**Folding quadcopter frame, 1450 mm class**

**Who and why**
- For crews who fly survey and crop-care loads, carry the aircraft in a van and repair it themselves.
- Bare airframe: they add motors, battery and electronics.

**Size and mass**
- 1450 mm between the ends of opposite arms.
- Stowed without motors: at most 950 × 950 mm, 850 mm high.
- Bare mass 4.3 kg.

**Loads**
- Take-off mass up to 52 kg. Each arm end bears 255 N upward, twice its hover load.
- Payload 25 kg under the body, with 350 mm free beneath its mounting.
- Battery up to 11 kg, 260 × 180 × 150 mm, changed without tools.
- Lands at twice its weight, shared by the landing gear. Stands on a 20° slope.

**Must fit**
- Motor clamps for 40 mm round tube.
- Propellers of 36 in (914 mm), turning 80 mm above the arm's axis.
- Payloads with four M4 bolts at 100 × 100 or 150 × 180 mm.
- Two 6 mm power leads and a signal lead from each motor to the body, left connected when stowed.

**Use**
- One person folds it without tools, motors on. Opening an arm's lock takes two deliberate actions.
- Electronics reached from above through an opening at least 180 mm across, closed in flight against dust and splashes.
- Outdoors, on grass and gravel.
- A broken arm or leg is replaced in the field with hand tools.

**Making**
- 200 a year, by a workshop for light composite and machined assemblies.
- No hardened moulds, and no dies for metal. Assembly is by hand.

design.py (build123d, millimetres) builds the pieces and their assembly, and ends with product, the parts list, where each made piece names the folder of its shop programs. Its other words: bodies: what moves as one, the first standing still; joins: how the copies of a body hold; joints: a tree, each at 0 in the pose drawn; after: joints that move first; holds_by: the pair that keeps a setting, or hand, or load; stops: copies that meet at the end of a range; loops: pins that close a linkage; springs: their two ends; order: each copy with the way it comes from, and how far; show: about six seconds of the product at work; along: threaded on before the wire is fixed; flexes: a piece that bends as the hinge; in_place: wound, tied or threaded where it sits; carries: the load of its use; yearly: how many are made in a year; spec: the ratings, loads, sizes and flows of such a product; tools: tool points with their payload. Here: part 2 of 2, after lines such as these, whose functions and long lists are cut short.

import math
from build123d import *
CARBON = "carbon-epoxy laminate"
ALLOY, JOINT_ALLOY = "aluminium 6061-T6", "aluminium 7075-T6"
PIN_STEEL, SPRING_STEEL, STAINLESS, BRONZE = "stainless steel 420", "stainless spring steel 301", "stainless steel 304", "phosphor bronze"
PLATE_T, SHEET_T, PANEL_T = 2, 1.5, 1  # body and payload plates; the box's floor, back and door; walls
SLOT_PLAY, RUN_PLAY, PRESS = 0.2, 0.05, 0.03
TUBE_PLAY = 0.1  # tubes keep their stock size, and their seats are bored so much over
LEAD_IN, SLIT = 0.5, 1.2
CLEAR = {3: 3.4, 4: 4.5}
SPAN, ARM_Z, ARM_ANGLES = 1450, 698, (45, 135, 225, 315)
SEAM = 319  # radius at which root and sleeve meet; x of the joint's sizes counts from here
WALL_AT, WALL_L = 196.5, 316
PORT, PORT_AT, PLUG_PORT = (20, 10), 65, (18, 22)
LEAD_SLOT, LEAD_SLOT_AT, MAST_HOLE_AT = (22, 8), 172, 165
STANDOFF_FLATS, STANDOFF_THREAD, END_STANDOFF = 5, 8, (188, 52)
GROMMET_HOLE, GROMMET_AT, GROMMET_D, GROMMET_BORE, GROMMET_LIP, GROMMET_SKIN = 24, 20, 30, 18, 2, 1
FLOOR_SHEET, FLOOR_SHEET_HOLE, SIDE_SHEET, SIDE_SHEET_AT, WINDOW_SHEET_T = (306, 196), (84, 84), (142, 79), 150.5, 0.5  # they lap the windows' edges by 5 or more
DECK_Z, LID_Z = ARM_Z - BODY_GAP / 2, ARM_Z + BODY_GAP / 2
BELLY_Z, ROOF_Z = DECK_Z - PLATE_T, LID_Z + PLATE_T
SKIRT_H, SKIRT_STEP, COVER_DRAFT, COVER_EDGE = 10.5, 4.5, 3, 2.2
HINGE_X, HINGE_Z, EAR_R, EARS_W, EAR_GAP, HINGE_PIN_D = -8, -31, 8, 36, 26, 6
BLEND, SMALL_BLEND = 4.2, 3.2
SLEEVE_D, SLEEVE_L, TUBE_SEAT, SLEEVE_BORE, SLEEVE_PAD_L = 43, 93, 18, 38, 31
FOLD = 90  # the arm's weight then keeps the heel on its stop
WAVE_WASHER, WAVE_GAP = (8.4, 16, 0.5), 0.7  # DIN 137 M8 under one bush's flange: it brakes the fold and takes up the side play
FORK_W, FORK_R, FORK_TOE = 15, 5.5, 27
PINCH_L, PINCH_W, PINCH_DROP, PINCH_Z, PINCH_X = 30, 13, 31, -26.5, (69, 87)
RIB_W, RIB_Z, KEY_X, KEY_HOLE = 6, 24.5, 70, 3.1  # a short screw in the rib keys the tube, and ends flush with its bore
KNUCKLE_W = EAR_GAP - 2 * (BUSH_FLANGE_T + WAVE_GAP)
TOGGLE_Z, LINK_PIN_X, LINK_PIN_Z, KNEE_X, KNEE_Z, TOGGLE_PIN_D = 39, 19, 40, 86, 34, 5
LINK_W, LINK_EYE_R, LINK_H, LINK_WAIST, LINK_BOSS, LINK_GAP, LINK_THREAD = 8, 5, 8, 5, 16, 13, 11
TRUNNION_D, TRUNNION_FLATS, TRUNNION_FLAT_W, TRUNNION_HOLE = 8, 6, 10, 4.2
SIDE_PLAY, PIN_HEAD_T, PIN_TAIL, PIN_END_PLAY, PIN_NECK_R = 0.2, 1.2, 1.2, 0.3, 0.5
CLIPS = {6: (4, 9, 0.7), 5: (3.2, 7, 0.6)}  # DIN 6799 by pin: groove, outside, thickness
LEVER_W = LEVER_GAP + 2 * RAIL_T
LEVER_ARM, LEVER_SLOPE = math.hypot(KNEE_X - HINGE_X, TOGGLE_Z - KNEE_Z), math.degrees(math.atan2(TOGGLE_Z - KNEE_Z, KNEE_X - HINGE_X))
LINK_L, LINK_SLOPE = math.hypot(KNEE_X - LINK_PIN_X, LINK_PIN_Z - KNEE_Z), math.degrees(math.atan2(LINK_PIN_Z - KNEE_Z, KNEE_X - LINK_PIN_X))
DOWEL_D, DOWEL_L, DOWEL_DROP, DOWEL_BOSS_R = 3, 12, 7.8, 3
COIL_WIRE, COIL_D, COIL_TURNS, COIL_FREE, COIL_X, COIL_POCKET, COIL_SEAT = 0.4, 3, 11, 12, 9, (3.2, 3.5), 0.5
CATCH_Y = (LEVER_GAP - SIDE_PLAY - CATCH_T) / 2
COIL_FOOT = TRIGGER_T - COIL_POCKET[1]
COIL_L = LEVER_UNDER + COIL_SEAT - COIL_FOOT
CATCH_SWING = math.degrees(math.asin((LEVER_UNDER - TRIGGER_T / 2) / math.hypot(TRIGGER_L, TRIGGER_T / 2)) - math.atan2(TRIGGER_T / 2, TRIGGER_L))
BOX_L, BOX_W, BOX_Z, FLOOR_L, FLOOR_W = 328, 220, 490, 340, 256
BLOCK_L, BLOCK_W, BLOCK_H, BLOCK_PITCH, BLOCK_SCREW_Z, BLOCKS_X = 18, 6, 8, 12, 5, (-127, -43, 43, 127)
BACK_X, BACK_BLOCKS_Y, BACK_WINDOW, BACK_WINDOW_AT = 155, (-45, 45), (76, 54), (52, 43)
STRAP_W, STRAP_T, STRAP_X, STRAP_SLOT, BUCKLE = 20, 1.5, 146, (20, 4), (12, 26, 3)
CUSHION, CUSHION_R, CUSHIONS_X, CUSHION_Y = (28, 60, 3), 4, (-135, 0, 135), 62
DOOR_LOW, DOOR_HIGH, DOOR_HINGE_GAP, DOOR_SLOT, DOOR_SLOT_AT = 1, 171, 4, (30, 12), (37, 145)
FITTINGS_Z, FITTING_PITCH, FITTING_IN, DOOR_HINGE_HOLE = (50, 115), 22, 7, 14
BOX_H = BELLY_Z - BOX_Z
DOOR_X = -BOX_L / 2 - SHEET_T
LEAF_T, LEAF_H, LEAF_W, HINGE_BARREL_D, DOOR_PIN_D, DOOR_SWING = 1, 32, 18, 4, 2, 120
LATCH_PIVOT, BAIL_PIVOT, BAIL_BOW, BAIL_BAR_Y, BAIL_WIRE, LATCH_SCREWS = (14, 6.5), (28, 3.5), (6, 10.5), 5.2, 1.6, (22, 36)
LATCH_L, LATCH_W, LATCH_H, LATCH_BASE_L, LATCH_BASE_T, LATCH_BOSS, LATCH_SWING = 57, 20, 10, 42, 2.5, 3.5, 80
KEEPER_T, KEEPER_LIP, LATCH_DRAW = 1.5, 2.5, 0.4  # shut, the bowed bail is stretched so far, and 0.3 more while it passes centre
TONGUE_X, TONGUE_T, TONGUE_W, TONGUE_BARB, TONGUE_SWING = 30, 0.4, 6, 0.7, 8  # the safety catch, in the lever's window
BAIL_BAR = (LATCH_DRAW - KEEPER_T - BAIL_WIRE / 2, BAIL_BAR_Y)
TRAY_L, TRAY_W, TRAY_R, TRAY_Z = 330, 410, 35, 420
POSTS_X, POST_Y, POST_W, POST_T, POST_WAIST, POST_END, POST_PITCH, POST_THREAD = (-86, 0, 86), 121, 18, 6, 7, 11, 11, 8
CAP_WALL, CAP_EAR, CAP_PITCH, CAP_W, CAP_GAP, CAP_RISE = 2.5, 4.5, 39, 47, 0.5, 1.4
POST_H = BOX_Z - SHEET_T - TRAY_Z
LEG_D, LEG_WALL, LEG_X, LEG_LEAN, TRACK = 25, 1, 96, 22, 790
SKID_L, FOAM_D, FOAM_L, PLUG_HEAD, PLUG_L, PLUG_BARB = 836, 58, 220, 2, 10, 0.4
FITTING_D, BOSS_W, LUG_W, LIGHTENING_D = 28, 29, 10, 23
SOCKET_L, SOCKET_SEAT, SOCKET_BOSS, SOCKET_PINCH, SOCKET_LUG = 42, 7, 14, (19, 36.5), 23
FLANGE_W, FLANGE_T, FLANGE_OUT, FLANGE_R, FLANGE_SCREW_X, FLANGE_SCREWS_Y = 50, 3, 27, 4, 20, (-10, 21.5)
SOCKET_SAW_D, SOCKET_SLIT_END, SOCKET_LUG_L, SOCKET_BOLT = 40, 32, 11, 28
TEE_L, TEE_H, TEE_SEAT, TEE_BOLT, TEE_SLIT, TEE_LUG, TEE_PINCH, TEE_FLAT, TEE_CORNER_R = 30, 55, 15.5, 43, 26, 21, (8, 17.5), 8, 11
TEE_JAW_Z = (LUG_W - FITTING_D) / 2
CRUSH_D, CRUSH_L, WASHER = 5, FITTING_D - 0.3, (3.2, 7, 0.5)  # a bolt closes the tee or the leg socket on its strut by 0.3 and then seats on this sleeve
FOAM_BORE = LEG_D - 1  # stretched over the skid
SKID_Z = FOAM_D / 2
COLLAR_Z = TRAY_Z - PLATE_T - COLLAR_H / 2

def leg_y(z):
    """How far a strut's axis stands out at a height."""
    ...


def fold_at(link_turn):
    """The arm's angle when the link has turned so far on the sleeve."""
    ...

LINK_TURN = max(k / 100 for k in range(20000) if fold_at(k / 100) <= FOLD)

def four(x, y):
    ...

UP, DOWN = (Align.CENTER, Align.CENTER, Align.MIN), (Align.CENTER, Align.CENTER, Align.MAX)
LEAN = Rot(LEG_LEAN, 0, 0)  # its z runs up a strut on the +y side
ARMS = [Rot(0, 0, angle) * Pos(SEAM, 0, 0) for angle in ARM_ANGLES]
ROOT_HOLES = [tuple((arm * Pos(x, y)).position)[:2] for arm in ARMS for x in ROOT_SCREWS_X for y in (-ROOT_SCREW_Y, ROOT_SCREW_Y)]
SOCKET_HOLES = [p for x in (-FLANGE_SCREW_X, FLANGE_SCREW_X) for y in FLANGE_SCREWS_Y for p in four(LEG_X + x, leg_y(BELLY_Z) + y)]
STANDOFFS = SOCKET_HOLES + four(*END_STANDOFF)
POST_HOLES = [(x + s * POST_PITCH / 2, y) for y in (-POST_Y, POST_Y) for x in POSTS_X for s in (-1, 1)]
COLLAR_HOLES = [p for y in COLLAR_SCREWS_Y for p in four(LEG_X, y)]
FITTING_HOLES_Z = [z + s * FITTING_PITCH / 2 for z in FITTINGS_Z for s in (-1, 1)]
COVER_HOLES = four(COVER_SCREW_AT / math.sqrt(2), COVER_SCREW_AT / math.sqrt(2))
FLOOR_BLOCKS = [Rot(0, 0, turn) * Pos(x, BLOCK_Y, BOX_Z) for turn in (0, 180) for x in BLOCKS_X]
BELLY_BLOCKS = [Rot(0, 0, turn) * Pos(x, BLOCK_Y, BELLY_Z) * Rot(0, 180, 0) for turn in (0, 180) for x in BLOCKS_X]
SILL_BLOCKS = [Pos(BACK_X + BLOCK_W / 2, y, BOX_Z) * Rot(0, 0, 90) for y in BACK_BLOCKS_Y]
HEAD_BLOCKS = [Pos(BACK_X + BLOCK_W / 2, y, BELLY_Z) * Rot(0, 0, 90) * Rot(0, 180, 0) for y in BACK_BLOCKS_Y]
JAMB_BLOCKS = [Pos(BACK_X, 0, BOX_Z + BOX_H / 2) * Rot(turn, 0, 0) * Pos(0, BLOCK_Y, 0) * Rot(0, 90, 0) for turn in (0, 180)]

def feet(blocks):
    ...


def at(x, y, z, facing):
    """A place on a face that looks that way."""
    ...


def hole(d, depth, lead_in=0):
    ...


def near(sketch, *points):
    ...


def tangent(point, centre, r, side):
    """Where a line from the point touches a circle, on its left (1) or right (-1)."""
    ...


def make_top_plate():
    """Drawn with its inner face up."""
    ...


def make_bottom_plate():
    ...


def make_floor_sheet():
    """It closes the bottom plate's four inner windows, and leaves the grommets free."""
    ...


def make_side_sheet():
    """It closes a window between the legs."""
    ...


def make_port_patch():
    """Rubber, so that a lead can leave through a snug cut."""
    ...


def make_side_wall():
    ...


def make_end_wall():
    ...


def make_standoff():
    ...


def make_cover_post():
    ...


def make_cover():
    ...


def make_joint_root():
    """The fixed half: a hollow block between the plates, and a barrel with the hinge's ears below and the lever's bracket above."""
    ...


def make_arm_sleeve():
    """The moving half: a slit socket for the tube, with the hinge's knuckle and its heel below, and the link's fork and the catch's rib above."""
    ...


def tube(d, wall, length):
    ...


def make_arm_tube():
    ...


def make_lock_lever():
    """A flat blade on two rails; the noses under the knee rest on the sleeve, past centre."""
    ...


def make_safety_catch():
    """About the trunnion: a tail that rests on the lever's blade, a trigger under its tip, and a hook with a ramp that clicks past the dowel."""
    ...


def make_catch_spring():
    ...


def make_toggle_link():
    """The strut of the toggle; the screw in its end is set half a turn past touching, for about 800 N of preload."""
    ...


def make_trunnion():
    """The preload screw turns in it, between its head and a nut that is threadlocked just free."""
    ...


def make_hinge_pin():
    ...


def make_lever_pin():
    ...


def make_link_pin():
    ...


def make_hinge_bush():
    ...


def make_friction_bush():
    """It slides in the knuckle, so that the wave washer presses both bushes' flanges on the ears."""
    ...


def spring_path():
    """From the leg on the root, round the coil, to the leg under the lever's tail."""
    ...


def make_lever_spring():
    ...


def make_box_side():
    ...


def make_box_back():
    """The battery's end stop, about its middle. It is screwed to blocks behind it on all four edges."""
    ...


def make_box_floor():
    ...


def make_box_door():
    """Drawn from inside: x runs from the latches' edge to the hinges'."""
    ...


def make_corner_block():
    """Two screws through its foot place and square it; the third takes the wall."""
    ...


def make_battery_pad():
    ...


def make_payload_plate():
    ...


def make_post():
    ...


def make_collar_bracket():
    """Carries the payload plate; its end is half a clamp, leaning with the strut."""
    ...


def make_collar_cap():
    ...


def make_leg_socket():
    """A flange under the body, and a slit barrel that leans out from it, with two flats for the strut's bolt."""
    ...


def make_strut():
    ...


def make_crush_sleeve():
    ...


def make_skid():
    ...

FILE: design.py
def make_tee():
    """A square hub whose pinch lug stands outboard, clear of the ground, and a slit socket with two flats for the strut's bolt."""
    half = FITTING_D / 2
    with BuildPart() as tee:
        with BuildSketch(Plane.YZ) as hub:
            Rectangle(FITTING_D, FITTING_D)
            with Locations((0, TEE_JAW_Z)):
                Rectangle(TEE_LUG, LUG_W, align=(Align.MIN, Align.CENTER))
            fillet(near(hub, (half, LUG_W - half)), BLEND)
            fillet(near(hub, (-half, -half)), TEE_CORNER_R)
        extrude(amount=TEE_L / 2, both=True)
        with BuildSketch():
            corners = [(-TEE_FLAT / 2, half), (TEE_FLAT / 2, half)]
            with PolarLocations(0, 2):
                Polygon((0, 0), tangent(corners[1], (0, 0), half, 1), corners[1], corners[0], tangent(corners[0], (0, 0), half, -1), align=None)
            Circle(half)
        extrude(amount=TEE_H)
        with Locations(at(TEE_L / 2, 0, 0, "+X"), at(-TEE_L / 2, 0, 0, "-X")):
            hole(LEG_D + TUBE_PLAY, TEE_L / 2, LEAD_IN)
        with Locations((0, 0, TEE_H)):
            hole(LEG_D + TUBE_PLAY, TEE_H - TEE_SEAT, LEAD_IN)
            hole(LIGHTENING_D, TEE_H)
            Box(TEE_L, SLIT, TEE_SLIT, align=DOWN, mode=Mode.SUBTRACT)
        with Locations((0, 0, TEE_JAW_Z)):
            Box(TEE_L, TEE_LUG, SLIT, align=(Align.CENTER, Align.MIN, Align.CENTER), mode=Mode.SUBTRACT)
        with Locations(at(0, half, TEE_BOLT, "+Y")):
            hole(CRUSH_D + TUBE_PLAY, FITTING_D)
        with Locations(*[at(x, TEE_PINCH[1], -half, "-Z") for x in (-TEE_PINCH[0], TEE_PINCH[0])]):
            hole(CLEAR[3], LUG_W / 2)
            hole(3, FITTING_D)
    return tee.part


def make_foam_sleeve():
    with BuildPart() as foam:
        with BuildSketch():
            Circle(FOAM_D / 2)
            Circle(FOAM_BORE / 2, mode=Mode.SUBTRACT)
        extrude(amount=FOAM_L)
    return foam.part


# ---------------------------------------------------------------- bought parts

def screw(kind, d, length):
    head_d, head_h, key = {("ISO4762", 3): (5.5, 3, 2.5), ("ISO4762", 4): (7, 4, 3), ("ISO7380", 3): (5.7, 1.65, 2), ("ISO7380", 4): (7.6, 2.2, 2.5)}[kind, d]
    with BuildPart() as bolt:
        Cylinder(head_d / 2, head_h, align=UP)
        fillet(bolt.edges().sort_by(Axis.Z)[-1], 0.3 if kind == "ISO4762" else 0.85 * head_h)
        Cylinder(d / 2, length, align=DOWN)
        with BuildSketch(Plane.XY.offset(head_h)):
            RegularPolygon(key / 2, 6, major_radius=False)
        extrude(amount=-0.55 * head_h, mode=Mode.SUBTRACT)
    return bolt.part


def nut(d, flats, height, collar=0):
    with BuildPart() as hexagon:
        with BuildSketch():
            RegularPolygon(flats / 2, 6, major_radius=False)
        extrude(amount=height)
        if collar:
            Cylinder(flats / 2 - 0.2, height + collar, align=UP)
        Cylinder(d / 2, height + collar, align=UP, mode=Mode.SUBTRACT)
    return hexagon.part


def washer(bore, outside, thickness):
    return tube(outside, (outside - bore) / 2, thickness)


def dowel_pin(d, length):
    with BuildPart() as pin:
        Cylinder(d / 2, length, align=UP)
        chamfer(pin.edges().filter_by(GeomType.CIRCLE), d / 10)
    return pin.part


def e_clip(pin_d):
    groove, outside, thickness = CLIPS[pin_d]
    with BuildPart() as clip:
        with BuildSketch():
            Circle(outside / 2)
            Circle(groove / 2, mode=Mode.SUBTRACT)
            Rectangle(outside, 0.8 * groove, align=(Align.MAX, Align.CENTER), mode=Mode.SUBTRACT)
        extrude(amount=thickness)
    return clip.part


def make_grommet():
    with BuildPart() as grommet:
        with Locations((0, 0, -GROMMET_LIP), (0, 0, PLATE_T)):
            Cylinder(GROMMET_D / 2, GROMMET_LIP, align=UP)
        Cylinder(GROMMET_HOLE / 2, PLATE_T, align=UP)
        Hole(GROMMET_BORE / 2)
        Cylinder(GROMMET_BORE / 2, GROMMET_SKIN, align=UP)
    return grommet.part


def make_skid_plug():
    with BuildPart() as plug:
        bore = LEG_D / 2 - LEG_WALL
        Cylinder(LEG_D / 2, PLUG_HEAD, align=UP)
        Cylinder(bore - PLUG_BARB, PLUG_L, align=DOWN)
        with Locations(*[(0, 0, k * PLUG_L / 4 - PLUG_L) for k in range(3)]):
            Cone(bore - PLUG_BARB, bore + PLUG_BARB, PLUG_L / 5, align=UP)
        with Locations((0, 0, PLUG_HEAD)):
            hole(2 * LEG_D / 3, PLUG_L)
    return plug.part


def make_battery_strap():
    """It runs lengthwise: under the floor, up behind the battery, over it, and down to a buckle in the doorway."""
    # Here closed flat round the floor, without the length that goes round the battery
    span = 2 * STRAP_X - STRAP_SLOT[1]
    with BuildPart() as strap:
        with BuildSketch(Plane.XZ):
            RectangleRounded(span + 2 * STRAP_T, SHEET_T + 2 * STRAP_T, STRAP_T)
            Rectangle(span, SHEET_T, mode=Mode.SUBTRACT)
        extrude(amount=STRAP_W / 2, both=True)
        with BuildSketch(Plane.XY.offset(SHEET_T / 2)):
            with Locations((BUCKLE[0] - span / 2, 0)):
                RectangleRounded(*BUCKLE[:2], 2)
        extrude(amount=BUCKLE[2])
    return strap.part


DOOR_AXIS = (-BOX_L / 2 - HINGE_BARREL_D / 2 - 0.2, BOX_W / 2)


def make_hinge_leaf():
    """The fixed leaf of a butt hinge, inside the box's side, with the outer knuckles and the pin."""
    face, edge = BOX_W / 2 - PANEL_T - DOOR_AXIS[1], -BOX_L / 2 - DOOR_AXIS[0]
    with BuildPart() as leaf:
        with Locations((edge + LEAF_T + 0.3, face, 0)):
            Box(LEAF_W - 4, LEAF_T, LEAF_H, align=(Align.MIN, Align.MAX, Align.CENTER))
        for z in (-LEAF_H / 2, LEAF_H / 4):
            with BuildSketch(Plane.XY.offset(z)):
                Circle(HINGE_BARREL_D / 2)
                with Locations((0, face)):
                    Rectangle(LEAF_W - 4, LEAF_T, align=(Align.MIN, Align.MAX))
            extrude(amount=LEAF_H / 4)
        Cylinder(DOOR_PIN_D / 2, LEAF_H)
        with Locations(*[at(edge + FITTING_IN, face, z, "+Y") for z in (-FITTING_PITCH / 2, FITTING_PITCH / 2)]):
            hole(CLEAR[3], LEAF_T)
    return leaf.part


def make_door_leaf():
    """The moving leaf, inside the door, with the middle knuckle."""
    face, edge = -BOX_L / 2 - DOOR_AXIS[0], BOX_W / 2 - DOOR_AXIS[1]
    with BuildPart() as leaf:
        with Locations((face, edge - DOOR_HINGE_GAP, 0)):
            Box(LEAF_T, LEAF_W - 2, LEAF_H, align=(Align.MIN, Align.MAX, Align.CENTER))
        with BuildSketch():
            Circle(HINGE_BARREL_D / 2)
            Polygon((0, 0), (0, -HINGE_BARREL_D / 2), (face, edge - DOOR_HINGE_GAP), (face + LEAF_T, edge - DOOR_HINGE_GAP), align=None)
            Circle(DOOR_PIN_D / 2 + 0.05, mode=Mode.SUBTRACT)
        extrude(amount=LEAF_H / 4 - 0.1, both=True)
        with Locations(*[at(face, edge - DOOR_HINGE_HOLE, z, "-X") for z in (-FITTING_PITCH / 2, FITTING_PITCH / 2)]):
            hole(CLEAR[3], LEAF_T)
    return leaf.part


# The latch's parts: x along the door from its edge, y out of the door, z across

def make_latch_base():
    start, cheek, guide_end = 4, LATCH_W / 2 - 2.2, BAIL_BAR[0] - 7
    with BuildPart() as base:
        with Locations((start, 0, 0)):
            Box(LATCH_BASE_L - start, 1, 2 * cheek + 2, align=(Align.MIN, Align.MIN, Align.CENTER))
        with Locations(*[at(x, 0, 0, "+Y") for x in LATCH_SCREWS]):
            Cylinder(3, LATCH_BOSS, align=UP)
        for z in (cheek, -cheek - 1):
            with BuildSketch(Plane.XY.offset(z)):
                with Locations((guide_end, LATCH_BASE_T)):
                    RectangleRounded(LATCH_PIVOT[0] + 2.2 - guide_end, 6, 2, align=Align.MIN)
                with Locations((start, 0)):
                    Rectangle(LATCH_PIVOT[0] - start, LATCH_BASE_T, align=Align.MIN)
                with Locations((BAIL_BAR[0] - 2, BAIL_BAR[1])):
                    SlotCenterToCenter(5.4, BAIL_WIRE + 0.2, mode=Mode.SUBTRACT)
            extrude(amount=1)
        with Locations(LATCH_PIVOT):
            Cylinder(1, LATCH_W + 1)
        with Locations(*[at(x, 0, 0, "-Y") for x in LATCH_SCREWS]):
            hole(3, LATCH_BOSS)
    return base.part


def make_latch_tongue():
    """The safety catch: a leaf spring on the base, whose barb clicks over the edge of the lever's window."""
    barb_y = LATCH_H + 0.1
    with BuildPart() as tongue:
        with BuildSketch():
            with Locations((TONGUE_X, 0)):
                Polygon((0, 1), (0, barb_y), (TONGUE_BARB, barb_y), (0, barb_y + 2), (-TONGUE_T, barb_y + 2), (-TONGUE_T, 1), align=None)
        extrude(amount=TONGUE_W / 2, both=True)
    return tongue.part


def make_latch_lever():
    start, bend, window = LATCH_PIVOT[0] + 2, BAIL_PIVOT[0] + 8, 6
    with BuildPart() as lever:
        with BuildSketch(Plane.XZ.offset(-LATCH_H)) as blade:
            Polygon((start, -LATCH_W / 2), (bend, -LATCH_W / 2), (LATCH_L, -5), (LATCH_L, 5), (bend, LATCH_W / 2), (start, LATCH_W / 2), align=None)
            fillet(blade.vertices().group_by(Axis.X)[-1], 4)
            with Locations((TONGUE_X + 0.1 - window / 2, 0)):
                RectangleRounded(window, 10, 1, mode=Mode.SUBTRACT)
        extrude(amount=1)
        for z in (LATCH_W / 2 - 1, -LATCH_W / 2):
            with BuildSketch(Plane.XY.offset(z)):
                Polygon((LATCH_PIVOT[0] - 3, LATCH_H), (LATCH_PIVOT[0] - 3, LATCH_PIVOT[1] - 1), (LATCH_PIVOT[0], LATCH_BOSS), (BAIL_PIVOT[0], 0.6), (BAIL_PIVOT[0] + 3, 0.6), (bend, LATCH_H), align=None)
                for centre, d in ((LATCH_PIVOT, 2), (BAIL_PIVOT, BAIL_WIRE)):
                    with Locations(centre):
                        Circle((d + RUN_PLAY) / 2, mode=Mode.SUBTRACT)
            extrude(amount=1)
    return lever.part


def make_latch_bail():
    """Spring wire; the bow in each leg gives as the lever draws it."""
    side, inner = LATCH_W / 2 + BAIL_WIRE, LATCH_W / 2 - 1
    half = [(*BAIL_PIVOT, inner), (*BAIL_PIVOT, side), (*BAIL_BOW, side), (*BAIL_BAR, side)]
    with BuildPart() as bail:
        with BuildLine() as wire:
            FilletPolyline(*half, *[(x, y, -z) for x, y, z in reversed(half)], radius=1.5)
        with BuildSketch(Plane(half[0])):
            Circle(BAIL_WIRE / 2)
        sweep(path=wire.wire())
    return bail.part


def make_latch_keeper():
    lip, screw_y = BAIL_BAR[1] + BAIL_WIRE / 2, -SHEET_T - FITTING_IN
    with BuildPart() as keeper:
        with BuildSketch(Plane.YZ):
            with Locations((screw_y, 0)):
                SlotCenterToCenter(FITTING_PITCH, 10, rotation=90)
                with Locations((0, -FITTING_PITCH / 2), (0, FITTING_PITCH / 2)):
                    Circle(CLEAR[3] / 2, mode=Mode.SUBTRACT)
                Rectangle(lip + KEEPER_T - screw_y, 10, align=(Align.MIN, Align.CENTER))
        extrude(amount=-KEEPER_T)
        with Locations((0, lip, 0)):
            Box(KEEPER_T + KEEPER_LIP, KEEPER_T, 10, align=(Align.MAX, Align.MIN, Align.CENTER))
    return keeper.part


# ---------------------------------------------------------------- places

JOINTS = [Pos(0, 0, ARM_Z) * arm for arm in ARMS]
LEVER = Pos(HINGE_X, 0, TOGGLE_Z) * Rot(0, LEVER_SLOPE, 0)
LINK = Pos(LINK_PIN_X, 0, LINK_PIN_Z) * Rot(0, LINK_SLOPE, 0)
CATCH = LEVER * Pos(LEVER_ARM, CATCH_Y, 0)
SIDES = [Rot(0, 0, turn) for turn in (0, 180)]
LEGS = [side * Pos(x, 0, 0) for side in SIDES for x in (-LEG_X, LEG_X)]
SOCKETS = [leg * Pos(0, leg_y(BELLY_Z), BELLY_Z) for leg in LEGS]
COLLARS = [leg * Pos(0, leg_y(COLLAR_Z), COLLAR_Z) for leg in LEGS]
TEES = [leg * Pos(0, TRACK / 2, SKID_Z) * LEAN for leg in LEGS]
SKID_ENDS = [side * at(s * SKID_L / 2, TRACK / 2, SKID_Z, way) for side in SIDES for s, way in ((-1, "-X"), (1, "+X"))]
HINGES = [Pos(*DOOR_AXIS, BOX_Z + z) for z in FITTINGS_Z]
LATCHES = [Pos(DOOR_X, -BOX_W / 2, BOX_Z + z) * Rot(0, 0, 90) for z in FITTINGS_Z]
ACROSS_X = Rot(0, 0, 90) * Rot(90, 0, 0)  # stands a panel up, its thickness toward +x
PATCHES = [*[side * at(WALL_AT + PANEL_T / 2, y, ARM_Z, "+X") for side in SIDES for y in (-PORT_AT, 0, PORT_AT)],
           *[Pos(x, 0, ROOF_Z) for x in (-LEAD_SLOT_AT, LEAD_SLOT_AT)]]
CRUSH_SLEEVES = [*[place * at(0, -CRUSH_L / 2, TEE_BOLT, "+Y") for place in TEES],
                 *[place * LEAN * at(-CRUSH_L / 2, 0, -SOCKET_BOLT, "+X") for place in SOCKETS]]
BLOCKS = FLOOR_BLOCKS + BELLY_BLOCKS + SILL_BLOCKS + HEAD_BLOCKS + JAMB_BLOCKS
PADS = [*[Pos(x, y, BOX_Z) for x in CUSHIONS_X for y in (-CUSHION_Y, CUSHION_Y)],
        *[at(x, y, BOX_Z + BOX_H / 2, facing) for x, facing in ((BACK_X - SHEET_T, "-X"), (-BOX_L / 2, "+X")) for y in (-BACK_WINDOW_AT[0], BACK_WINDOW_AT[0])]]

if __name__ == "__main__":
    m4x8, m4x12, m4x25 = (screw("ISO4762", 4, length) for length in (8, 12, 25))
    m3x8, m3x10, m3x12 = (screw("ISO4762", 3, length) for length in (8, 10, 12))
    button6, button8, button35 = (screw("ISO7380", 3, length) for length in (6, 8, 35))
    m3_washer, wave_washer, dowel = washer(*WASHER), washer(*WAVE_WASHER), dowel_pin(DOWEL_D, DOWEL_L)
    locknut, m4_nut, big_clip, small_clip = nut(3, 5.5, 2.4, 1.6), nut(4, 7, 3.2), e_clip(HINGE_PIN_D), e_clip(TOGGLE_PIN_D)
    side_wall, end_wall, standoff, grommet = make_side_wall(), make_end_wall(), make_standoff(), make_grommet()
    root, sleeve, arm_tube, bush = make_joint_root(), make_arm_sleeve(), make_arm_tube(), make_hinge_bush()
    lever, link, trunnion, spring = make_lock_lever(), make_toggle_link(), make_trunnion(), make_lever_spring()
    hinge_pin, lever_pin, link_pin, friction_bush = make_hinge_pin(), make_lever_pin(), make_link_pin(), make_friction_bush()
    catch, coil, cover_post, crush_sleeve = make_safety_catch(), make_catch_spring(), make_cover_post(), make_crush_sleeve()
    box_side, block, pad = make_box_side(), make_corner_block(), make_battery_pad()
    hinge_leaf, door_leaf = make_hinge_leaf(), make_door_leaf()
    side_sheet, patch = make_side_sheet(), make_port_patch()
    latch_base, latch_tongue, latch_lever, latch_bail, keeper = make_latch_base(), make_latch_tongue(), make_latch_lever(), make_latch_bail(), make_latch_keeper()
    post, bracket, cap = make_post(), make_collar_bracket(), make_collar_cap()
    socket, strut, tee, skid, foam, plug = make_leg_socket(), make_strut(), make_tee(), make_skid(), make_foam_sleeve(), make_skid_plug()
    assembly = Compound(children=[
        Pos(0, 0, BELLY_Z) * make_bottom_plate(),  # Bottom plate-1
        Pos(0, 0, DECK_Z) * make_floor_sheet(),  # Floor sheet-1
        *[Pos(0, y, DECK_Z) * side_sheet for y in (-SIDE_SHEET_AT, SIDE_SHEET_AT)],  # Side sheet
        *[place * patch for place in PATCHES],  # Port patch
        at(0, 0, ROOF_Z, "-Z") * make_top_plate(),  # Top plate-1
        Pos(0, 0, ROOF_Z) * make_cover(),  # Cover-1
        *[Pos(x, y, ROOF_Z) * cover_post for x, y in COVER_HOLES],  # Cover post
        *[at(x, y, LID_Z, "-Z") * button6 for x, y in COVER_HOLES],  # Cover post screw
        *[at(x, y, ROOF_Z + SKIRT_H, "+Z") * button6 for x, y in COVER_HOLES],  # Cover screw
        *[side * at(0, WALL_AT + PANEL_T / 2, ARM_Z, "-Y") * side_wall for side in SIDES],  # Side wall
        *[side * Pos(WALL_AT - PANEL_T / 2, 0, ARM_Z) * ACROSS_X * end_wall for side in SIDES],  # End wall
        *[Pos(x, y, DECK_Z) * standoff for x, y in STANDOFFS],  # Standoff
        *[Pos(0, y, BELLY_Z) * grommet for y in (-GROMMET_AT, GROMMET_AT)],  # Grommet
        *[at(x, y, BELLY_Z, "-Z") * m4x8 for x, y in ROOT_HOLES],  # Lower root screw
        *[at(x, y, ROOF_Z, "+Z") * m4x8 for x, y in ROOT_HOLES],  # Upper root screw
        *[at(x, y, BELLY_Z - FLANGE_T, "-Z") * m3x12 for x, y in SOCKET_HOLES],  # Socket screw
        *[at(x, y, BELLY_Z, "-Z") * m3x8 for x, y in four(*END_STANDOFF)],  # Lower standoff screw
        *[at(x, y, ROOF_Z, "+Z") * m3x8 for x, y in STANDOFFS],  # Upper standoff screw
        *[joint * root for joint in JOINTS],  # Joint root
        *[joint * sleeve for joint in JOINTS],  # Arm sleeve
        *[joint * at(TUBE_SEAT, 0, 0, "+X") * arm_tube for joint in JOINTS],  # Arm tube
        *[joint * at(x, PINCH_W / 2, PINCH_Z, "+Y") * m4x12 for joint in JOINTS for x in PINCH_X],  # Arm pinch screw
        *[joint * at(KEY_X, 0, RIB_Z, "+Z") * button6 for joint in JOINTS],  # Key screw
        *[joint * at(KNEE_X, -RIB_W / 2, KNEE_Z - DOWEL_DROP, "+Y") * dowel for joint in JOINTS],  # Catch dowel
        *[joint * at(HINGE_X, -KNUCKLE_W / 2, HINGE_Z, "+Y") * bush for joint in JOINTS],  # Hinge bush
        *[joint * at(HINGE_X, KNUCKLE_W / 2 + WAVE_GAP, HINGE_Z, "-Y") * friction_bush for joint in JOINTS],  # Friction bush
        *[joint * at(HINGE_X, KNUCKLE_W / 2 + WAVE_GAP, HINGE_Z, "-Y") * wave_washer for joint in JOINTS],  # Wave washer
        *[joint * at(HINGE_X, EARS_W / 2, HINGE_Z, "-Y") * hinge_pin for joint in JOINTS],  # Hinge pin
        *[joint * at(HINGE_X, -EARS_W / 2 - PIN_END_PLAY, HINGE_Z, "-Y") * big_clip for joint in JOINTS],  # Hinge clip
        *[joint * LEVER * lever for joint in JOINTS],  # Lock lever
        *[joint * at(HINGE_X, 0, TOGGLE_Z, "-Y") * spring for joint in JOINTS],  # Lever spring
        *[joint * at(HINGE_X, LEVER_W / 2, TOGGLE_Z, "-Y") * lever_pin for joint in JOINTS],  # Lever pin
        *[joint * at(HINGE_X, -LEVER_W / 2 - PIN_END_PLAY, TOGGLE_Z, "-Y") * small_clip for joint in JOINTS],  # Lever clip
        *[joint * LINK * link for joint in JOINTS],  # Toggle link
        *[joint * at(LINK_PIN_X, FORK_W / 2, LINK_PIN_Z, "-Y") * link_pin for joint in JOINTS],  # Link pin
        *[joint * at(LINK_PIN_X, -FORK_W / 2 - PIN_END_PLAY, LINK_PIN_Z, "-Y") * small_clip for joint in JOINTS],  # Link clip
        *[joint * LINK * at(LINK_L, 0, 0, "-Y") * trunnion for joint in JOINTS],  # Trunnion
        *[joint * LINK * at(LINK_L + TRUNNION_FLATS / 2, 0, 0, "+X") * m4x25 for joint in JOINTS],  # Preload screw
        *[joint * LINK * at(LINK_L - TRUNNION_FLATS / 2, 0, 0, "-X") * m4_nut for joint in JOINTS],  # Preload nut
        *[joint * LINK * at(LINK_L - LINK_GAP, 0, 0, "+X") * m4_nut for joint in JOINTS],  # Jam nut
        *[joint * CATCH * catch for joint in JOINTS],  # Safety catch
        *[joint * CATCH * Pos(COIL_X, 0, COIL_FOOT) * coil for joint in JOINTS],  # Catch spring
        Pos(0, 0, BOX_Z - SHEET_T) * make_box_floor(),  # Box floor-1
        *[at(0, y, BOX_Z, "-Y") * box_side for y in (BOX_W / 2, PANEL_T - BOX_W / 2)],  # Box side
        Pos(BACK_X - SHEET_T, 0, BOX_Z + BOX_H / 2) * ACROSS_X * make_box_back(),  # Box back-1
        Pos(DOOR_X, 0, BOX_Z) * ACROSS_X * make_box_door(),  # Box door-1
        *[place * block for place in BLOCKS],  # Corner block
        *[foot * at(0, 0, -SHEET_T, "-Z") * button6 for foot in feet(FLOOR_BLOCKS + SILL_BLOCKS)],  # Floor screw
        *[foot * at(0, 0, -PLATE_T, "-Z") * button8 for foot in feet(BELLY_BLOCKS + HEAD_BLOCKS)],  # Block screw
        *[place * at(0, BLOCK_W / 2 + PANEL_T, BLOCK_SCREW_Z, "+Y") * button6 for place in FLOOR_BLOCKS + BELLY_BLOCKS + JAMB_BLOCKS],  # Side screw
        *[place * at(0, BLOCK_W / 2 + SHEET_T, BLOCK_SCREW_Z, "+Y") * button6 for place in SILL_BLOCKS + HEAD_BLOCKS],  # Back screw
        *[foot * at(0, 0, -SHEET_T, "-Z") * button6 for foot in feet(JAMB_BLOCKS)],  # Jamb screw
        *[place * pad for place in PADS],  # Battery pad
        Pos(0, 0, BOX_Z - SHEET_T / 2) * make_battery_strap(),  # Battery strap-1
        *[place * hinge_leaf for place in HINGES],  # Hinge leaf
        *[place * door_leaf for place in HINGES],  # Door leaf
        *[at(FITTING_IN - BOX_L / 2, BOX_W / 2, BOX_Z + z, "+Y") * button8 for z in FITTING_HOLES_Z],  # Hinge screw
        *[at(FITTING_IN - BOX_L / 2, BOX_W / 2 - PANEL_T - LEAF_T, BOX_Z + z, "-Y") * locknut for z in FITTING_HOLES_Z],  # Hinge nut
        *[at(DOOR_X, BOX_W / 2 - DOOR_HINGE_HOLE, BOX_Z + z, "-X") * button8 for z in FITTING_HOLES_Z],  # Door screw
        *[at(LEAF_T - BOX_L / 2, BOX_W / 2 - DOOR_HINGE_HOLE, BOX_Z + z, "+X") * locknut for z in FITTING_HOLES_Z],  # Door nut
        *[place * latch_base for place in LATCHES],  # Latch base
        *[place * latch_tongue for place in LATCHES],  # Latch tongue
        *[place * latch_lever for place in LATCHES],  # Latch lever
        *[place * latch_bail for place in LATCHES],  # Latch bail
        *[place * keeper for place in LATCHES],  # Latch keeper
        *[place * at(x, -SHEET_T, 0, "-Y") * button6 for place in LATCHES for x in LATCH_SCREWS],  # Latch screw
        *[at(FITTING_IN - BOX_L / 2, -BOX_W / 2 - KEEPER_T, BOX_Z + z, "-Y") * button8 for z in FITTING_HOLES_Z],  # Keeper screw
        *[at(FITTING_IN - BOX_L / 2, PANEL_T - BOX_W / 2, BOX_Z + z, "+Y") * locknut for z in FITTING_HOLES_Z],  # Keeper nut
        Pos(0, 0, TRAY_Z - PLATE_T) * make_payload_plate(),  # Payload plate-1
        *[Pos(x, y, TRAY_Z + POST_H / 2) * post for y in (-POST_Y, POST_Y) for x in POSTS_X],  # Post
        *[at(x, y, TRAY_Z - PLATE_T, "-Z") * m3x8 for x, y in POST_HOLES],  # Lower post screw
        *[at(x, y, BOX_Z, "+Z") * m3x8 for x, y in POST_HOLES],  # Upper post screw
        *[place * bracket for place in COLLARS],  # Collar bracket
        *[at(x, y, TRAY_Z, "+Z") * m3x8 for x, y in COLLAR_HOLES],  # Bracket screw
        *[place * LEAN * Pos(0, 0, CAP_RISE) * cap for place in COLLARS],  # Collar cap
        *[place * LEAN * at(x, CAP_GAP + CAP_EAR, CAP_RISE, "+Y") * m3x12 for place in COLLARS for x in (-CAP_PITCH / 2, CAP_PITCH / 2)],  # Collar screw
        *[place * socket for place in SOCKETS],  # Leg socket
        *[place * LEAN * at(LUG_W / 2, SOCKET_PINCH[0], -SOCKET_PINCH[1], "+X") * m3x10 for place in SOCKETS],  # Socket pinch screw
        *[place * LEAN * at(s * FITTING_D / 2, 0, -SOCKET_BOLT, way) * m3_washer for place in SOCKETS for s, way in ((1, "+X"), (-1, "-X"))],  # Socket washer
        *[place * LEAN * at(FITTING_D / 2 + WASHER[2], 0, -SOCKET_BOLT, "+X") * button35 for place in SOCKETS],  # Socket bolt
        *[place * LEAN * at(-FITTING_D / 2 - WASHER[2], 0, -SOCKET_BOLT, "-X") * locknut for place in SOCKETS],  # Socket nut
        *[place * Pos(0, 0, TEE_SEAT) * strut for place in TEES],  # Strut
        *[place * tee for place in TEES],  # Tee
        *[place * at(x, TEE_PINCH[1], -FITTING_D / 2, "-Z") * m3x10 for place in TEES for x in (-TEE_PINCH[0], TEE_PINCH[0])],  # Tee pinch screw
        *[place * crush_sleeve for place in CRUSH_SLEEVES],  # Crush sleeve
        *[place * at(0, s * FITTING_D / 2, TEE_BOLT, way) * m3_washer for place in TEES for s, way in ((1, "+Y"), (-1, "-Y"))],  # Tee washer
        *[place * at(0, FITTING_D / 2 + WASHER[2], TEE_BOLT, "+Y") * button35 for place in TEES],  # Tee bolt
        *[place * at(0, -FITTING_D / 2 - WASHER[2], TEE_BOLT, "-Y") * locknut for place in TEES],  # Tee nut
        *[side * at(-SKID_L / 2, TRACK / 2, SKID_Z, "+X") * skid for side in SIDES],  # Skid
        *[end * Pos(0, 0, PLUG_HEAD - FOAM_L) * foam for end in SKID_ENDS],  # Foam sleeve
        *[end * plug for end in SKID_ENDS],  # Skid plug
    ])


def copies(piece, first, last=None):
    """Copies 1 to first of a piece, or first to last."""
    return [f"{piece}-{k}" for k in (range(first, last + 1) if last else range(1, first + 1))]


def point(place, *local):
    return [round(v, 3) for v in (place * Pos(*local)).position]


def way(place, *local):
    return [round(v, 6) for v in (place * Pos(*local)).position - place.position]


def made(material, finish, *names):
    return {name: {"folder": name.lower().replace(" ", "_"), "material": material, "finish": finish} for name in names}


def bought(what, *names, finish="blackened steel", **more):
    return {name: {"bought": what, "finish": finish, **more} for name in names}


SPRING_OVER = round(min(fold_at(k / 10) for k in range(200)) - 0.01, 2)  # degrees that the lever gives, as a spring, while its knee passes centre
ROTOR_THRUST = 255  # newtons on each of the four equal arms, twice the hover load at 52 kg
NUMBERS = (1, 2, 3, 4)
TOP, BELOW = [0, 0, 1], [0, 0, -1]


def put(names, direction, travel):
    return {"put": [names] if isinstance(names, str) else names, "from": list(direction), "travel": travel}


def arm_steps(n, joint):
    """An arm is built aside with its link, and pinned to its root; then the lever goes on, and the preload screw ties it to the link."""
    out, left, right = way(joint, 1, 0, 0), way(joint, 0, 1, 0), way(joint, 0, -1, 0)
    along, under, under_rail = way(joint * LINK, 1, 0, 0), way(joint * LEVER, 0, 0, -1), [way(joint, 0, -3, -3), way(joint, 0, -25, 0)]
    return [
        {"group": f"arm {n}", "steps": [
            {"put": [f"Arm sleeve-{n}"]}, put(f"Hinge bush-{n}", right, 15), put(f"Wave washer-{n}", left, 10), put(f"Friction bush-{n}", left, 15),
            put(f"Catch dowel-{n}", left, 15), put(f"Arm tube-{n}", out, 85), put(f"Key screw-{n}", TOP, 12),
            put(copies("Arm pinch screw", 2 * n - 1, 2 * n), left, 35),
            put(f"Toggle link-{n}", TOP, 20), put(f"Link pin-{n}", left, 30), put(f"Link clip-{n}", out, 12)]},
        put(f"@arm {n}", out, 40), put(f"Hinge pin-{n}", left, 60), put(f"Hinge clip-{n}", out, 12),
        put(f"Lever spring-{n}", TOP, 30),
        {"group": f"lock {n}", "steps": [
            {"put": [f"Lock lever-{n}"]}, put(f"Catch spring-{n}", under, 15), put(f"Safety catch-{n}", under, 25), put(f"Trunnion-{n}", left, 35)]},
        {"put": [f"@lock {n}"], "path": [way(joint, DOWEL_D, 0, 0), [0, 0, 40]]}, put(f"Lever pin-{n}", left, 45), put(f"Lever clip-{n}", out, 12),
        {"put": [f"Preload nut-{n}"], "path": [way(joint * LINK, -6, 0, 0), *under_rail]}, {"put": [f"Jam nut-{n}"], "path": under_rail},
        put(f"Preload screw-{n}", along, 50)]


def leg_steps(n, socket, collar):
    down, out = way(socket * LEAN, 0, 0, -1), way(collar * LEAN, 0, 1, 0)
    fore, aft = way(socket, 1, 0, 0), way(socket, -1, 0, 0)
    return [put(f"Strut-{n}", down, 300),
            put(f"Crush sleeve-{n + 4}", fore, 35), put(f"Socket washer-{2 * n - 1}", fore, 10), put(f"Socket bolt-{n}", fore, 40),
            put(f"Socket washer-{2 * n}", aft, 10), put(f"Socket nut-{n}", aft, 15), put(f"Socket pinch screw-{n}", fore, 40),
            put(f"Collar cap-{n}", out, 25), put(copies("Collar screw", 2 * n - 1, 2 * n), out, 25)]

def skid_steps(n, tee):
    pair, fore, aft, out = (2 * n - 1, 2 * n), way(tee, 1, 0, 0), way(tee, -1, 0, 0), way(tee, 0, 1, 0)
    down, inward = way(tee, 0, 0, -1), way(tee, 0, -1, 0)
    return [
        {"group": f"skid {n}", "steps": [
            {"put": [f"Skid-{n}"]}, put(f"Tee-{pair[0]}", aft, 350), put(f"Tee-{pair[1]}", fore, 350),
            put(copies("Tee pinch screw", 4 * n - 3, 4 * n), down, 25),
            put(f"Skid plug-{pair[0]}", aft, 20), put(f"Skid plug-{pair[1]}", fore, 20),
            put(f"Foam sleeve-{pair[0]}", aft, 230), put(f"Foam sleeve-{pair[1]}", fore, 230)]},
        put(f"@skid {n}", down, 50), put(copies("Crush sleeve", *pair), out, 35),
        put([f"Tee washer-{2 * k - 1}" for k in pair], out, 10), put(copies("Tee bolt", *pair), out, 40),
        put([f"Tee washer-{2 * k}" for k in pair], inward, 10), put(copies("Tee nut", *pair), inward, 15)]


LATCH = "stainless corner toggle latch 57 x 24 with spring bail and safety catch"
HINGE = "stainless butt hinge 32 x 18"
STEEL = dict(finish="stainless steel", material=STAINLESS)

product = {
    "name": "Folding carbon quadcopter frame 1450",
    "yearly": 200,
    "pieces": {
        **made(CARBON, "#1c2023 plastic", "Top plate", "Bottom plate", "Side wall", "End wall", "Box side", "Box back", "Box floor", "Box door",
               "Payload plate", "Arm tube", "Strut", "Skid"),
        **made(JOINT_ALLOY, "black anodised", "Joint root", "Arm sleeve", "Lock lever"),
        **made(ALLOY, "black anodised", "Toggle link", "Safety catch", "Standoff", "Cover post", "Corner block", "Post",
               "Collar bracket", "Collar cap", "Leg socket", "Tee"),
        **made(STAINLESS, "stainless steel", "Crush sleeve", "Catch spring"),
        **made(PIN_STEEL, "stainless steel", "Hinge pin", "Lever pin", "Link pin", "Trunnion"),
        **made(BRONZE, "bronze", "Hinge bush", "Friction bush"),
        **made(SPRING_STEEL, "stainless steel", "Lever spring"),
        **made("ASA", "black plastic", "Cover"),
        **made("polycarbonate", "black plastic", "Floor sheet", "Side sheet"),
        **made("rubber EPDM", "black rubber", "Port patch"),
        **made("foam", "black foam", "Foam sleeve", "Battery pad"),
        **bought("ISO4762 M4x8", "Upper root screw", "Lower root screw"),
        **bought("ISO4762 M4x12", "Arm pinch screw"),
        **bought("ISO4762 M4x25", "Preload screw", finish="stainless steel"),
        **bought("ISO4032 M4", "Preload nut", "Jam nut"),
        **bought("ISO4762 M3x8", "Lower standoff screw", "Upper standoff screw", "Lower post screw", "Upper post screw", "Bracket screw"),
        **bought("ISO4762 M3x10", "Socket pinch screw", "Tee pinch screw"),
        **bought("ISO4762 M3x12", "Collar screw", "Socket screw"),
        **bought("ISO7380 M3x6", "Floor screw", "Side screw", "Back screw", "Jamb screw", "Cover post screw", "Cover screw", "Latch screw", "Key screw"),
        **bought("ISO7380 M3x8", "Block screw", "Hinge screw", "Door screw"),
        **bought("ISO7380 M3x8", "Keeper screw", finish="stainless steel"),
        **bought("ISO7380 M3x35", "Tee bolt", "Socket bolt"),
        **bought("ISO7089 M3", "Tee washer", "Socket washer"),
        **bought("DIN137 M8", "Wave washer"),
        **bought("ISO2338 3x12", "Catch dowel", finish="stainless steel"),
        **bought("ISO10511 M3", "Tee nut", "Socket nut", "Hinge nut", "Door nut", "Keeper nut"),
        **bought("DIN6799 4", "Hinge clip"),
        **bought("DIN6799 3.2", "Lever clip", "Link clip"),
        **bought("rubber membrane grommet 18 x 24 x 2", "Grommet", finish="black rubber", material="rubber EPDM"),
        **bought("ribbed rubber tube plug 25 x 1", "Skid plug", finish="black rubber", material="rubber EPDM"),
        **bought("hook-and-loop cinch strap 20 x 1200 with buckle", "Battery strap", finish="black fabric", material="fabric"),
        **bought(HINGE, "Hinge leaf", "Door leaf", **STEEL),
        **bought(LATCH, "Latch base", **STEEL, threads=[{"male": False, "d": 3, "pitch": 0.5, "from": [x, 0, 0], "to": [x, LATCH_BOSS, 0]} for x in LATCH_SCREWS]),
        **bought(LATCH, "Latch lever", **STEEL),
        **bought(LATCH, "Latch bail", "Latch tongue", finish="stainless steel", material=SPRING_STEEL, flexible=True),
        **bought("stainless latch keeper 32 x 10", "Latch keeper", **STEEL),
    },
    "bodies": {
        "frame": ["Bottom plate-1"],
        **{f"arm {n}": [f"{piece}-{n}" for piece in ("Arm sleeve", "Arm tube", "Key screw", "Catch dowel", "Hinge bush", "Friction bush", "Wave washer", "Link pin", "Link clip")]
           + copies("Arm pinch screw", 2 * n - 1, 2 * n) for n in NUMBERS},
        **{f"lever {n}": [f"Lock lever-{n}", f"Catch spring-{n}"] for n in NUMBERS},
        **{f"catch {n}": [f"Safety catch-{n}"] for n in NUMBERS},
        **{f"link {n}": [f"{piece}-{n}" for piece in ("Toggle link", "Trunnion", "Preload screw", "Preload nut", "Jam nut")] for n in NUMBERS},
        "door": ["Box door-1", *copies("Battery pad", 9, 10), *copies("Door leaf", 2), *copies("Door screw", 4), *copies("Door nut", 4), *copies("Latch base", 2), *copies("Latch screw", 4)],
        **{f"latch {n}": [f"Latch lever-{n}"] for n in (1, 2)},
        **{f"bail {n}": [f"Latch bail-{n}"] for n in (1, 2)},
        **{f"tongue {n}": [f"Latch tongue-{n}"] for n in (1, 2)},
    },
    # Every screw in tapped metal is set with medium threadlocker, which is no join here
    "joins": [
        *[[f"{piece}-{n}", f"Arm sleeve-{n}", "press"] for n in NUMBERS for piece in ("Hinge bush", "Catch dowel")],
        *[[f"{a}-{n}", f"{b}-{n}", "clamp"] for n in NUMBERS for a, b in (("Arm sleeve", "Arm tube"), ("Leg socket", "Strut"), ("Tee", "Strut"), ("Collar cap", "Strut"))],
        *[[f"{piece}-{n}", f"Skid-{(n + 1) // 2}", how] for n in NUMBERS for piece, how in (("Tee", "clamp"), ("Foam sleeve", "press"), ("Skid plug", "press"))],
        *[[f"Foam sleeve-{n}", f"Skid plug-{n}", "press"] for n in NUMBERS],
        *[[name, panel, "glue"] for panel, pads in (("Box floor-1", (1, 6)), ("Box back-1", (7, 8)), ("Box door-1", (9, 10))) for name in copies("Battery pad", *pads)],
        *[[name, panel, "glue"] for panel, patches in (("End wall-1", (1, 3)), ("End wall-2", (4, 6)), ("Top plate-1", (7, 8))) for name in copies("Port patch", *patches)],
        *[[name, "Bottom plate-1", "glue"] for name in ("Floor sheet-1", *copies("Side sheet", 2))],
    ],
    # The hand squeezes the catch, lifts the lever past centre and then swings the arm; the link's turn is the one that runs steadily through both.
    # Levers and bails go only as far as their loops let them, so they list no range
    "joints": [
        *[joint for n, place in zip(NUMBERS, JOINTS) for joint in (
            {"name": f"fold {n}", "type": "hinge", "on": "frame", "moves": f"arm {n}", "at": point(place, HINGE_X, 0, HINGE_Z), "axis": way(place, 0, 1, 0), "range": [SPRING_OVER, FOLD],
             "after": {f"catch {n}": CATCH_SWING}, "holds_by": [f"Friction bush-{n}", f"Joint root-{n}"]},
            {"name": f"lever {n}", "type": "hinge", "on": "frame", "moves": f"lever {n}", "at": point(place, HINGE_X, 0, TOGGLE_Z), "axis": way(place, 0, -1, 0)},
            {"name": f"toggle {n}", "type": "hinge", "on": f"arm {n}", "moves": f"link {n}", "at": point(place, LINK_PIN_X, 0, LINK_PIN_Z), "axis": way(place, 0, -1, 0), "range": [0, LINK_TURN],
             "after": {f"catch {n}": CATCH_SWING}},
            {"name": f"catch {n}", "type": "hinge", "on": f"lever {n}", "moves": f"catch {n}", "at": point(place * CATCH, 0, 0, 0), "axis": way(place, 0, -1, 0), "range": [0, CATCH_SWING]})],
        {"name": "door", "type": "hinge", "on": "frame", "moves": "door", "at": [*DOOR_AXIS, BOX_Z + sum(FITTINGS_Z) / 2], "axis": BELOW, "range": [0, DOOR_SWING],
         "after": {"tongue 1": TONGUE_SWING, "tongue 2": TONGUE_SWING, "latch 1": LATCH_SWING, "latch 2": LATCH_SWING}},
        *[joint for n, place in zip((1, 2), LATCHES) for joint in (
            {"name": f"latch {n}", "type": "hinge", "on": "door", "moves": f"latch {n}", "at": point(place, *LATCH_PIVOT), "axis": TOP, "range": [0, LATCH_SWING],
             "after": {f"tongue {n}": TONGUE_SWING}, "holds_by": [f"Latch lever-{n}", f"Latch tongue-{n}"]},
            {"name": f"tongue {n}", "type": "hinge", "on": "door", "moves": f"tongue {n}", "at": point(place, TONGUE_X - TONGUE_T, 1), "axis": TOP, "range": [0, TONGUE_SWING],
             "flexes": f"Latch tongue-{n}"},
            {"name": f"bail {n}", "type": "hinge", "on": f"latch {n}", "moves": f"bail {n}", "at": point(place, *BAIL_PIVOT), "axis": TOP})],
    ],
    "loops": [
        *[{"between": [f"lever {n}", f"link {n}"], "at": point(place, KNEE_X, 0, KNEE_Z), "axis": way(place, 0, 1, 0)} for n, place in zip(NUMBERS, JOINTS)],
        *[{"between": ["door", f"bail {n}"], "type": "slot", "at": point(place, *BAIL_BAR), "axis": TOP, "along": [0, 1, 0]} for n, place in zip((1, 2), LATCHES)],
    ],
    # Shut, the lever's noses lie on the sleeve; folded, the knuckle's heel lies on the flat under the root's barrel
    "stops": [stop for n in NUMBERS for stop in (
        {"joint": f"toggle {n}", "at": 0, "between": [f"Lock lever-{n}", f"Arm sleeve-{n}"]},
        {"joint": f"toggle {n}", "at": LINK_TURN, "between": [f"Arm sleeve-{n}", f"Joint root-{n}"]},
        *[{"joint": f"catch {n}", "at": end, "between": [f"Safety catch-{n}", f"Lock lever-{n}"]} for end in (0, CATCH_SWING)])],
    "springs": [spring for n, place in zip(NUMBERS, JOINTS) for spring in (
        {"copy": f"Lever spring-{n}", "from": ["frame", point(place * at(HINGE_X, 0, TOGGLE_Z, "-Y"), spring_path()[0] @ 0)],
         "to": [f"lever {n}", point(place * at(HINGE_X, 0, TOGGLE_Z, "-Y"), spring_path()[-1] @ 1)]},
        {"copy": f"Catch spring-{n}", "from": [f"catch {n}", point(place * CATCH, COIL_X, 0, COIL_FOOT)], "to": [f"lever {n}", point(place * CATCH, COIL_X, 0, COIL_FOOT + COIL_L)]})],
    "order": [
        {"put": ["Box floor-1"]},
        put(copies("Battery pad", 6), TOP, 10), {"put": ["Battery strap-1"], "in_place": "threaded"},
        put(copies("Corner block", 8) + copies("Corner block", 17, 18), TOP, 15), put(copies("Floor screw", 20), BELOW, 15),
        {"group": "back", "steps": [
            {"put": ["Box back-1"]}, put(copies("Corner block", 19, 22), [1, 0, 0], 15),
            put(copies("Back screw", 3, 4) + copies("Jamb screw", 4) + copies("Battery pad", 7, 8), [-1, 0, 0], 15)]},
        put("@back", TOP, 20), put(copies("Back screw", 2), [-1, 0, 0], 15),
        {"group": "tray", "steps": [
            {"put": ["Payload plate-1"]}, put(copies("Post", 6), TOP, 15), put(copies("Lower post screw", 12), BELOW, 15),
            put(copies("Collar bracket", 4), BELOW, 15), put(copies("Bracket screw", 8), TOP, 15)]},
        put("@tray", BELOW, 20), put(copies("Upper post screw", 12), TOP, 15),
        {"group": "door side", "steps": [
            {"put": ["Box side-1"]}, put(copies("Corner block", 9, 12), [0, -1, 0], 15), put(copies("Side screw", 9, 12), [0, 1, 0], 15),
            put(copies("Hinge leaf", 2) + copies("Door leaf", 2), [-1, -1, 0], 30), put(copies("Hinge screw", 4), [0, 1, 0], 15), put(copies("Hinge nut", 4), [0, -1, 0], 10),
            put("Box door-1", [-1, 0, 0], 20), put(copies("Door screw", 4), [-1, 0, 0], 15), put(copies("Door nut", 4), [1, 0, 0], 15)]},
        put("@door side", TOP, 20), put([*copies("Side screw", 4), "Side screw-17"], [0, 1, 0], 15),
        {"group": "latch side", "steps": [
            {"put": ["Box side-2"]}, put(copies("Corner block", 13, 16), [0, 1, 0], 15), put(copies("Side screw", 13, 16), [0, -1, 0], 15)]},
        put("@latch side", TOP, 200), put([*copies("Side screw", 5, 8), "Side screw-18"], [0, -1, 0], 15),
        put(copies("Latch keeper", 2), [-1, 0, 0], 30), put(copies("Keeper screw", 4), [0, -1, 0], 15), put(copies("Keeper nut", 4), [0, 1, 0], 15),
        {"put": copies("Latch base", 2) + copies("Latch tongue", 2) + copies("Latch lever", 2) + copies("Latch bail", 2), "path": [[0, -3.5, 0], [-20, 0, 0]]},
        put(copies("Latch screw", 4), [1, 0, 0], 15), put(copies("Battery pad", 9, 10), [1, 0, 0], 10),
        {"group": "deck", "steps": [
            {"put": ["Bottom plate-1"]}, put(["Floor sheet-1", *copies("Side sheet", 2)], TOP, 10), put(copies("Grommet", 2), TOP, 10),
            put(copies("Joint root", 4), TOP, 50), put(copies("Lower root screw", 24), BELOW, 15),
            put(copies("Standoff", 20), TOP, 15), put(copies("Leg socket", 4), BELOW, 15),
            put(copies("Socket screw", 16) + copies("Lower standoff screw", 4), BELOW, 20)]},
        put("@deck", TOP, 60), put(copies("Block screw", 20), TOP, 15),
        put(copies("Side wall", 2) + copies("End wall", 2), TOP, 70),
        {"group": "lid", "steps": [{"put": ["Top plate-1"]}, put(copies("Cover post", 4), TOP, 15), put(copies("Cover post screw", 4), BELOW, 15)]},
        put("@lid", TOP, 30), put(copies("Upper root screw", 24) + copies("Upper standoff screw", 20), TOP, 15),
        put(copies("Port patch", 3), [1, 0, 0], 10), put(copies("Port patch", 4, 6), [-1, 0, 0], 10), put(copies("Port patch", 7, 8), TOP, 10),
        *[step for n in NUMBERS for step in leg_steps(n, SOCKETS[n - 1], COLLARS[n - 1])],
        *[step for n in (1, 2) for step in skid_steps(n, TEES[2 * n - 1])],
        *[step for n, joint in zip(NUMBERS, JOINTS) for step in arm_steps(n, joint)],
        put("Cover-1", TOP, 20), put(copies("Cover screw", 4), TOP, 12),
    ],
    "show": [
        {"move": {f"catch {n}": CATCH_SWING for n in NUMBERS}, "seconds": 0.3},
        {"move": {f"toggle {n}": LINK_TURN for n in NUMBERS}, "seconds": 1.8},
        {"move": {f"toggle {n}": 0 for n in NUMBERS}, "seconds": 1.8},
        {"move": {**{f"catch {n}": 0 for n in NUMBERS}, "tongue 1": TONGUE_SWING, "tongue 2": TONGUE_SWING}, "seconds": 0.3},
        {"move": {"latch 1": LATCH_SWING, "latch 2": LATCH_SWING}, "seconds": 0.4},
        {"move": {"door": 90}, "seconds": 0.9},
        {"move": {"door": 0}, "seconds": 0.9},
        {"move": {"latch 1": 0, "latch 2": 0}, "seconds": 0.4},
        {"move": {"tongue 1": 0, "tongue 2": 0}, "seconds": 0.2},
    ],
    # Nothing is driven: the frame is sold without propulsion units, battery, boards and cables
    "tools": [{"on": "Payload plate-1", "at": [0, 0, TRAY_Z - PLATE_T], "payload_kg": 25}],
    "carries": [{"on": ["Payload plate-1"], "newtons": 245}, {"on": ["Box floor-1"], "newtons": 108}],
    "spec": {"grams": 4300,
             "loads": [{"on": "Arm tube-1", "newtons": ROTOR_THRUST, "way": TOP, "at": point(JOINTS[0], SPAN / 2 - SEAM, 0, 0)}]},
}
